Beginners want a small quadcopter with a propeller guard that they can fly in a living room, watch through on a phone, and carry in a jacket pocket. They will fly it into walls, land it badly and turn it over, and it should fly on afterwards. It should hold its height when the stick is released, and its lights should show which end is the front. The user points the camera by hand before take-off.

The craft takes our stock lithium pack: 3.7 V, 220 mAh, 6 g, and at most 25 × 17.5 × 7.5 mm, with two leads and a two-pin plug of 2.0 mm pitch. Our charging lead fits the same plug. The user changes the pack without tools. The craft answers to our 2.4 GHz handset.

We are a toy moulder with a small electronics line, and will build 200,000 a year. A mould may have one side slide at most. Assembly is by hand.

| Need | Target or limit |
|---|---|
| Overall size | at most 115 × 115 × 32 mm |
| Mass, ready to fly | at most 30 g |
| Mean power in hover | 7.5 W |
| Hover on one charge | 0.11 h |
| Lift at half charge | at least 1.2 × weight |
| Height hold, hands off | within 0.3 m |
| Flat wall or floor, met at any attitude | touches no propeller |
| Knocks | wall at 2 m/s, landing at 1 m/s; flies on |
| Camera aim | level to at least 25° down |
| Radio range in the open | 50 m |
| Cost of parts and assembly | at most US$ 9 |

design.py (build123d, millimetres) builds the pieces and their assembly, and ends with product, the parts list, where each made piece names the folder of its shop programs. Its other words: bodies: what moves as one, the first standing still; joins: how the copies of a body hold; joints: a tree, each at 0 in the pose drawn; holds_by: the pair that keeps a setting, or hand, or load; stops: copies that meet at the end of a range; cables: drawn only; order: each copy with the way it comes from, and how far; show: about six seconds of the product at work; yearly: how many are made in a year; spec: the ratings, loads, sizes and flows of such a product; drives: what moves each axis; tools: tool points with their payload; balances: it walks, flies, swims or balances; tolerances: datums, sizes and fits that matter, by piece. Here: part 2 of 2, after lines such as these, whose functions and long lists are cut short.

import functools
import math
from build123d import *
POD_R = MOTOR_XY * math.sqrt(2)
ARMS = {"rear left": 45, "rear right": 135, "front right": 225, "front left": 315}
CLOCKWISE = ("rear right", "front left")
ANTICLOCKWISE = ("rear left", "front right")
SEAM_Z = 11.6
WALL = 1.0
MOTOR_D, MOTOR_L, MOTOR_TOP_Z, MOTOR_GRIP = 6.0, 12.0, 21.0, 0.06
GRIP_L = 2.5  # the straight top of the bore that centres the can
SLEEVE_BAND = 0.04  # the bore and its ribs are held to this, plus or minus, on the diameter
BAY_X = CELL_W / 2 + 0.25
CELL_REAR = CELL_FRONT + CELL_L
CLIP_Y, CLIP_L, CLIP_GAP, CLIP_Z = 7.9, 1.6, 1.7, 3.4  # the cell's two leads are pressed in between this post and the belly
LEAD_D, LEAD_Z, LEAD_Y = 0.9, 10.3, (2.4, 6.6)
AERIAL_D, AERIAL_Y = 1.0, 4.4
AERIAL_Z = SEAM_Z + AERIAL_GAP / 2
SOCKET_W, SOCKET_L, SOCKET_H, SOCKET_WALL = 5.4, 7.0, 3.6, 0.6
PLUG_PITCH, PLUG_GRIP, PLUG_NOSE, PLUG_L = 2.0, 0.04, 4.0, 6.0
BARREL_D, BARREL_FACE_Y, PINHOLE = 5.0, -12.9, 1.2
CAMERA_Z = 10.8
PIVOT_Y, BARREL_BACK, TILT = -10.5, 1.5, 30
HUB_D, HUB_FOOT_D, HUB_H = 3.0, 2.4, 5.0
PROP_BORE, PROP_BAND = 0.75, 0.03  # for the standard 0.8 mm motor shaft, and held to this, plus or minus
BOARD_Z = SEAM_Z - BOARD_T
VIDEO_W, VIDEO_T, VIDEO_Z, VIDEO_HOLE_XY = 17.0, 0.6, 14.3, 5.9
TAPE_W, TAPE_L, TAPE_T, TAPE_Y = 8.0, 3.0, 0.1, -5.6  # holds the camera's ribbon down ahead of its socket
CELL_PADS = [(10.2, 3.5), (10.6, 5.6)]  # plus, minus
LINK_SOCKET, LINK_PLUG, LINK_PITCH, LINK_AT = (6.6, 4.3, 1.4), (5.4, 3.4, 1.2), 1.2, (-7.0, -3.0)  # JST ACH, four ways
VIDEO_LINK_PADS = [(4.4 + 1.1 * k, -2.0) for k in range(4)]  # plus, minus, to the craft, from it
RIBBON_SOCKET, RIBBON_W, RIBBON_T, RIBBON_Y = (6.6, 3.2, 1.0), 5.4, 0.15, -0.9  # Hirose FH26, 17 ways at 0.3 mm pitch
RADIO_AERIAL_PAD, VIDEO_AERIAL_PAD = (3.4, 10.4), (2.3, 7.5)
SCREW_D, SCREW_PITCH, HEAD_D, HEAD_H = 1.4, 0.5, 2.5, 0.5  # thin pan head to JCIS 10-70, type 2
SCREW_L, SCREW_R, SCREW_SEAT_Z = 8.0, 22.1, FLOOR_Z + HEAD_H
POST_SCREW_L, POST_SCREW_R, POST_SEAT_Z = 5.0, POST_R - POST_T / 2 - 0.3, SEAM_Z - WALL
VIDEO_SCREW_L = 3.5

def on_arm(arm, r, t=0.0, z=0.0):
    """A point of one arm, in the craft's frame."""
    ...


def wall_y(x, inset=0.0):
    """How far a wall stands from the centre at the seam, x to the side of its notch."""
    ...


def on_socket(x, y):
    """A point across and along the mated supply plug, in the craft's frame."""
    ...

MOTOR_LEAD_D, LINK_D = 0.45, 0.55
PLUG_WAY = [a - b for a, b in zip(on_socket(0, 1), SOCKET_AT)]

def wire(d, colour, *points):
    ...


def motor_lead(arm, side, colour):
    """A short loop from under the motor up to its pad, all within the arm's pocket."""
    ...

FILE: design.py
def supply_leads(pad, k, colour):
    """One pole (k: 0 plus, 1 minus): from the board through the wall and down to the socket, and from the plug through the clip to the cell."""
    pole, loop_r = PLUG_PITCH * (k - 0.5), 2.9
    clip_x = BAY_X + WALL + CLIP_GAP * (0.23 + 0.5 * k)
    x, y, z = on_socket(pole, -loop_r - 0.3)
    return [wire(LEAD_D, colour, ((*pad, BOARD_Z), (0.9, 0, -0.45)), ((13.0 + 0.6 * k, 3.2 + 1.5 * k, LEAD_Z), (0.85, -0.5, 0)), ((14.8 + 0.9 * k, -0.4 + 0.4 * k, 9.5), (0.33, -0.92, -0.2)),
                 ((*on_socket(pole, 0.5)[:2], z + 2 * loop_r), (-PLUG_WAY[0], -PLUG_WAY[1], -0.1)), ((x, y, z + loop_r), (0, 0, -1)), (on_socket(pole, 0), PLUG_WAY)),
            wire(LEAD_D, colour, (on_socket(pole, SOCKET_L + PLUG_L), PLUG_WAY), ((clip_x, CLIP_Y + CLIP_L / 2, CLIP_Z + 1.2), (0, 1, 0.05)), ((10.3 + k, CELL_REAR, CLIP_Z + 1.6), (0, 1, 0.15)),
                 ((7.3, CELL_REAR + 3 + k, CLIP_Z + 2.3), (-1, 0, 0.1)), ((4.3 - k, CELL_REAR, CLIP_Z + 2.6), (0, -1, 0)))]


def link_lead(k, colour):
    """One wire of the link, laid in a bow between the boards: long enough to be plugged in with the flight board lifted clear."""
    (x, y), z = VIDEO_LINK_PADS[k], VIDEO_Z - 0.9
    plug_x, plug_y, bow_y = LINK_AT[0] + LINK_PITCH * (1.5 - k), LINK_AT[1] + LINK_PLUG[1] / 2, 4.4 + 0.6 * k
    return wire(LINK_D, colour, ((x, y, VIDEO_Z), (0, 0.7, -0.7)), ((x, 1.4, z), (0, 1, 0)), ((1.4, bow_y, z), (-1, 0, 0)), ((-2.2, bow_y, z), (-1, 0, 0)),
                ((plug_x, 1.6, z - 0.2), (0, -0.95, -0.3)), ((plug_x, plug_y, SEAM_Z + LINK_SOCKET[2] - LINK_PLUG[2] / 2), (0, -1, -0.1)))


AERIAL_END, AERIAL_WAY = (-22.0, -3.5, 9.8), (-0.66, -0.72, -0.2)
cables = [
    *[motor_lead(arm, side, colour) for arm in ARMS for side, colour in zip((1, -1), ("red", "blue") if arm in CLOCKWISE else ("white", "black"))],
    *supply_leads(CELL_PADS[0], 0, "red"), *supply_leads(CELL_PADS[1], 1, "black"),
    *[link_lead(k, colour) for k, colour in enumerate(("red", "black", "yellow", "white"))],
    wire(MOTOR_LEAD_D, "white", ((*RADIO_AERIAL_PAD, SEAM_Z), (0.7, 0, 0.7)), ((8.0, 10.2, 14.2), (0.95, -0.25, 0.2)), ((10.2, 7.0, 14.5), (0, -1, 0)), ((10.0, 0, 14.3), (0, -1, 0)),
         ((10.2, -7.6, 14.5), (0, -1, 0)), ((7.6, -10.4, 14.5), (-1, 0, 0)), ((5.0, -10.4, 14.5), (-1, 0, 0))),
    wire(AERIAL_D, "black", ((*VIDEO_AERIAL_PAD, VIDEO_Z), (-0.8, 0.35, -0.5)), ((-4.4, 8.9, 13.6), (-1, 0, 0)), ((-9.8, 7.0, 12.7), (-0.77, -0.58, -0.27)),
         ((-wall_y(AERIAL_Y) + 0.4, AERIAL_Y, AERIAL_Z), (-0.85, -0.53, 0)), (AERIAL_END, AERIAL_WAY)),
    wire(0.7, "white", (AERIAL_END, AERIAL_WAY), ([a + 1.5 * b for a, b in zip(AERIAL_END, AERIAL_WAY)], AERIAL_WAY)),
    # The flat ribbon, given by its thickness, lies in an S that rolls as the camera tilts, and gives the slack to plug it in
    {"d": RIBBON_T, "finish": "#b9772b plastic", "through": [
        ["camera", [0, PIVOT_Y + BARREL_BACK, CAMERA_Z + 1.1], [0, 1, 0]],
        *[["frame", [0, y, z], [0, dy, dz]] for y, z, dy, dz in [(-4.7, 11.9, 1, 0), (-4.1, 12.5, 0, 1), (-4.7, 13.1, -1, 0), (-7.1, 13.1, -1, 0), (-7.7, 13.65, 0, 1), (TAPE_Y - TAPE_L / 2, VIDEO_Z - RIBBON_T / 2, 1, 0),
                                                                 (TAPE_Y + TAPE_L / 2, VIDEO_Z - RIBBON_T / 2, 1, 0), (RIBBON_Y - RIBBON_SOCKET[1] / 2, VIDEO_Z - RIBBON_SOCKET[2] / 2, 1, 0), (RIBBON_Y + 0.6, VIDEO_Z - RIBBON_SOCKET[2] / 2, 1, 0)]]]},
]

BLACK = "#2b2d31 plastic"
ROTORS = {arm: (f"{hand}-{k + 1}", way) for hand, arms, way in [("CW", CLOCKWISE, -1), ("CCW", ANTICLOCKWISE, 1)] for k, arm in enumerate(arms)}
MOTORS = {hand: f"coreless brushed motor 0612, 3.7 V 0.9 A, 15000 rpm/V, 0.8 mm shaft, {name}" for hand, name in [("CW", "clockwise"), ("CCW", "anticlockwise")]}
BELOW, ABOVE = [0, 0, -1], [0, 0, 1]


def copies(name, count):
    return [f"{name}-{k + 1}" for k in range(count)]


def screw_of(length):
    return {"bought": f"thread-forming screw {SCREW_D} x {length:g}, thin pan head, cross recess, flat end", "material": "steel", "finish": "zinc steel",
            "threads": [{"male": True, "d": SCREW_D, "pitch": -SCREW_PITCH, "from": [0, 0, 0], "to": [0, 0, -length]}]}


def spin(degrees):
    return {f"{arm} rotor": degrees for arm in ARMS}


product = {
    "name": "Pocket Wi-Fi quadcopter with propeller guard",
    "yearly": 200000,
    "pieces": {
        "Upper shell": {"folder": "upper_shell", "material": "ABS", "finish": BLACK},
        "Lower shell": {"folder": "lower_shell", "material": "ABS", "finish": BLACK},
        # The guard's PP is an impact copolymer
        "Guard": {"folder": "guard", "material": "PP", "finish": "#34373c plastic"},
        "Propeller CW": {"folder": "propeller_cw", "material": "PP", "finish": BLACK},
        "Propeller CCW": {"folder": "propeller_ccw", "material": "PP", "finish": BLACK},
        "Light lens": {"folder": "light_lens", "material": "PS", "finish": "#d9dadd plastic"},
        "Camera barrel": {"folder": "camera_barrel", "material": "ABS", "finish": BLACK},
        "Foot": {"folder": "foot", "material": "silicone", "finish": "#c9d2d8 rubber"},
        "Flight board": {"folder": "flight_board", "material": "FR4", "finish": "green"},
        "Video board": {"folder": "video_board", "material": "FR4", "finish": "green"},
        "Insulating film": {"folder": "insulating_film", "material": "PET", "finish": "#d9a441 plastic"},
        "Ribbon tape": {"folder": "ribbon_tape", "material": "PET", "finish": "#d9a441 plastic"},
        "Cell pad": {"folder": "cell_pad", "material": "foam", "finish": "black foam"},
        "Barometer foam": {"folder": "barometer_foam", "material": "foam", "finish": "black foam"},
        **{f"Motor {hand}": {"bought": name, "material": "steel", "finish": "chrome", "grams": 1.25} for hand, name in MOTORS.items()},
        **{f"Motor rotor {hand}": {"bought": name, "material": "copper", "finish": "copper", "grams": 0.3} for hand, name in MOTORS.items()},
        "Camera module": {"bought": "round camera module 2.9 mm, 0.3 MP, 8-bit parallel output, with lens, keyed backing strip and 17-way ribbon, 2.8 V", "material": "glass", "finish": "#aab0b8 plastic", "grams": 0.15},
        "Cell": {"bought": "lithium polymer battery 751723, 3.7 V 220 mAh 25C, 25 x 17.5 x 7.5 overall with protection circuit and NTC thermistor", "material": "aluminium", "finish": "aluminium", "grams": 6.0},
        "Supply socket": {"bought": "2-pin wire socket, 2.0 mm pitch, solid pins, 9 A, keyed, with grip flange", "material": "PA6", "finish": "white plastic", "grams": 0.17},
        "Cell plug": {"bought": "2-pin wire plug, 2.0 mm pitch, 9 A, keyed, with grip flange", "material": "PA6", "finish": "white plastic", "grams": 0.17},
        "Link socket": {"bought": "4-pin board socket JST ACH, 1.2 mm pitch, 2 A, keyed", "material": "PA6", "finish": "white plastic", "grams": 0.03},
        "Link plug": {"bought": "4-pin wire plug JST ACH, 1.2 mm pitch, 2 A, keyed", "material": "PA6", "finish": "white plastic", "grams": 0.03},
        "Ribbon socket": {"bought": "17-way ribbon socket Hirose FH26, 0.3 mm pitch, flip lock", "material": "PA6", "finish": "#d8cfb8 plastic", "grams": 0.03},
        "Barometer": {"bought": "barometer chip SPL06-001, 0.5 Pa/K", "material": "steel", "finish": "steel", "grams": 0.01},
        "Friction ring": {"bought": "ORING 1.5x1"},
        "Shell screw": screw_of(SCREW_L),
        "Guard screw": screw_of(POST_SCREW_L),
        "Board screw": screw_of(VIDEO_SCREW_L),
    },
    "bodies": {
        "frame": ["Upper shell-1"],
        **{f"{arm} propeller": [f"Motor rotor {n}", f"Propeller {n}"] for arm, (n, _) in ROTORS.items()},
        "camera": ["Camera barrel-1", "Camera module-1", *copies("Friction ring", 2)],
    },
    "joins": [
        *[[lens, "Upper shell-1", "glue"] for lens in copies("Light lens", 4)],
        *[[f"Motor {n}", "Upper shell-1", "press"] for n, _ in ROTORS.values()],
        *[[f"Propeller {n}", f"Motor rotor {n}", "press"] for n, _ in ROTORS.values()],
        *[[foot, "Lower shell-1", "snap"] for foot in copies("Foot", 4)],
        ["Camera module-1", "Camera barrel-1", "glue"],
        *[[ring, "Camera barrel-1", "press"] for ring in copies("Friction ring", 2)],
        ["Barometer-1", "Flight board-1", "solder"],
        ["Barometer foam-1", "Barometer-1", "glue"],
        ["Ribbon tape-1", "Video board-1", "glue"],
        ["Insulating film-1", "Flight board-1", "glue"],
        ["Cell pad-1", "Insulating film-1", "glue"],
        ["Cell-1", "Lower shell-1", "snap"],
        ["Link socket-1", "Flight board-1", "solder"],
        ["Ribbon socket-1", "Video board-1", "solder"],
        # Hand-tight fits, held by their contacts and housings
        ["Cell plug-1", "Supply socket-1", "press"],
        ["Link plug-1", "Link socket-1", "press"],
    ],
    "joints": [
        *[{"name": f"{arm} rotor", "type": "hinge", "on": "frame", "moves": f"{arm} propeller", "at": on_arm(arm, POD_R, 0, MOTOR_TOP_Z), "axis": [0, 0, way]} for arm, (_, way) in ROTORS.items()],
        {"name": "camera tilt", "type": "hinge", "on": "frame", "moves": "camera", "at": [0, PIVOT_Y, CAMERA_Z], "axis": [1, 0, 0], "range": [0, TILT], "holds_by": ["Friction ring-1", "Lower shell-1"]},
    ],
    "stops": [{"joint": "camera tilt", "at": at, "between": ["Camera barrel-1", "Lower shell-1"]} for at in (0, TILT)],
    # Direct drive. Each motor gives its rated torque up to 40,000 rpm; its propeller hovers at 27,000 rpm and 0.33 mN m,
    # and with 3.7 V at the motor holds it to 35,000 rpm and 0.56 mN m, for 11 g of thrust. The cell's sag leaves 10.4 g when it is charged and 8.8 g at half charge
    "drives": [{"joint": f"{arm} rotor", "by": [f"Motor {n}", f"Motor rotor {n}"], "rated": 0.00035, "peak": 0.0006, "speed": 240000, "brake": False} for arm, (n, _) in ROTORS.items()],
    "tools": [{"on": "Camera barrel-1", "at": [0, BARREL_FACE_Y, CAMERA_Z], "payload_kg": 0}],
    "balances": True,
    "tolerances": {
        "Upper shell": {"features": [{"at": on_arm(arm, POD_R, 0, MOTOR_TOP_Z - GRIP_L / 2), "d": MOTOR_D - MOTOR_GRIP, "size": [-SLEEVE_BAND, SLEEVE_BAND]} for arm in ARMS]},
        **{f"Propeller {hand}": {"features": [{"at": [0, 0, HUB_H / 2], "d": PROP_BORE, "size": [-PROP_BAND, PROP_BAND]}]} for hand in MOTORS},
    },
    "cables": cables,
    # Leads are no steps: sockets and barometer are reflowed with their boards, and link, aerials and supply lead are soldered on at the bench. The ribbon is plugged in
    # before its tape goes on, the link while the flight board is still lifted, and the motors' leads are soldered to its open underside before the lower shell closes
    "order": [
        {"put": ["Upper shell-1"]},
        {"put": copies("Light lens", 4), "from": ABOVE, "travel": 8},
        *[{"put": [f"Motor {n}", f"Motor rotor {n}"], "from": BELOW, "travel": 22} for n, _ in ROTORS.values()],
        {"group": "video board", "steps": [{"put": ["Video board-1"]}, {"put": ["Ribbon socket-1"], "from": BELOW, "travel": 5}]},
        {"put": ["@video board"], "from": BELOW, "travel": 12},
        {"put": copies("Board screw", 2), "from": BELOW, "travel": 14},
        {"group": "camera", "steps": [{"put": ["Camera barrel-1"]}, {"put": ["Camera module-1"], "from": [0, 1, 0], "travel": 6},
                                      {"put": ["Friction ring-1"], "from": [1, 0, 0], "travel": 4}, {"put": ["Friction ring-2"], "from": [-1, 0, 0], "travel": 4}]},
        {"put": ["@camera"], "from": BELOW, "travel": 10},
        {"put": ["Ribbon tape-1"], "from": BELOW, "travel": 10},
        {"group": "flight board", "steps": [{"put": ["Flight board-1"]}, {"put": ["Barometer-1", "Link socket-1"], "from": ABOVE, "travel": 5}, {"put": ["Barometer foam-1"], "from": ABOVE, "travel": 5},
                                            {"put": ["Insulating film-1"], "from": BELOW, "travel": 5}, {"put": ["Cell pad-1"], "from": BELOW, "travel": 5}, {"put": ["Link plug-1"], "from": ABOVE, "travel": 3}]},
        {"put": ["@flight board"], "from": BELOW, "travel": 12},
        {"put": ["Guard-1"], "from": BELOW, "travel": 25},
        {"group": "lower shell", "steps": [{"put": ["Lower shell-1"]}, {"put": copies("Foot", 4), "from": BELOW, "travel": 8}]},
        {"put": ["@lower shell"], "from": BELOW, "travel": 12},
        {"put": [*copies("Shell screw", 4), *copies("Guard screw", 4)], "from": BELOW, "travel": 16},
        {"put": ["Cell-1"], "from": [0, 1, 0], "travel": 32},
        {"group": "supply plug", "steps": [{"put": ["Supply socket-1"]}, {"put": ["Cell plug-1"], "from": PLUG_WAY, "travel": 6}]},
        {"put": ["@supply plug"], "from": [1, 0, 0], "travel": 20},
        {"put": [f"Propeller {n}" for n, _ in ROTORS.values()], "from": ABOVE, "travel": 8},
    ],
    "show": [
        {"move": spin(540), "light": True, "seconds": 1.2},
        {"move": {**spin(2700), "camera tilt": TILT}, "seconds": 1.8, "steady": True},
        {"move": {**spin(4860), "camera tilt": 0}, "seconds": 1.8, "steady": True},
        {"move": spin(5400), "seconds": 1.2},
    ],
    "spec": {"size": [101, 101, 28], "grams": 26, "volts": 3.7, "watts": 7.5, "run_hours": 0.11},
}
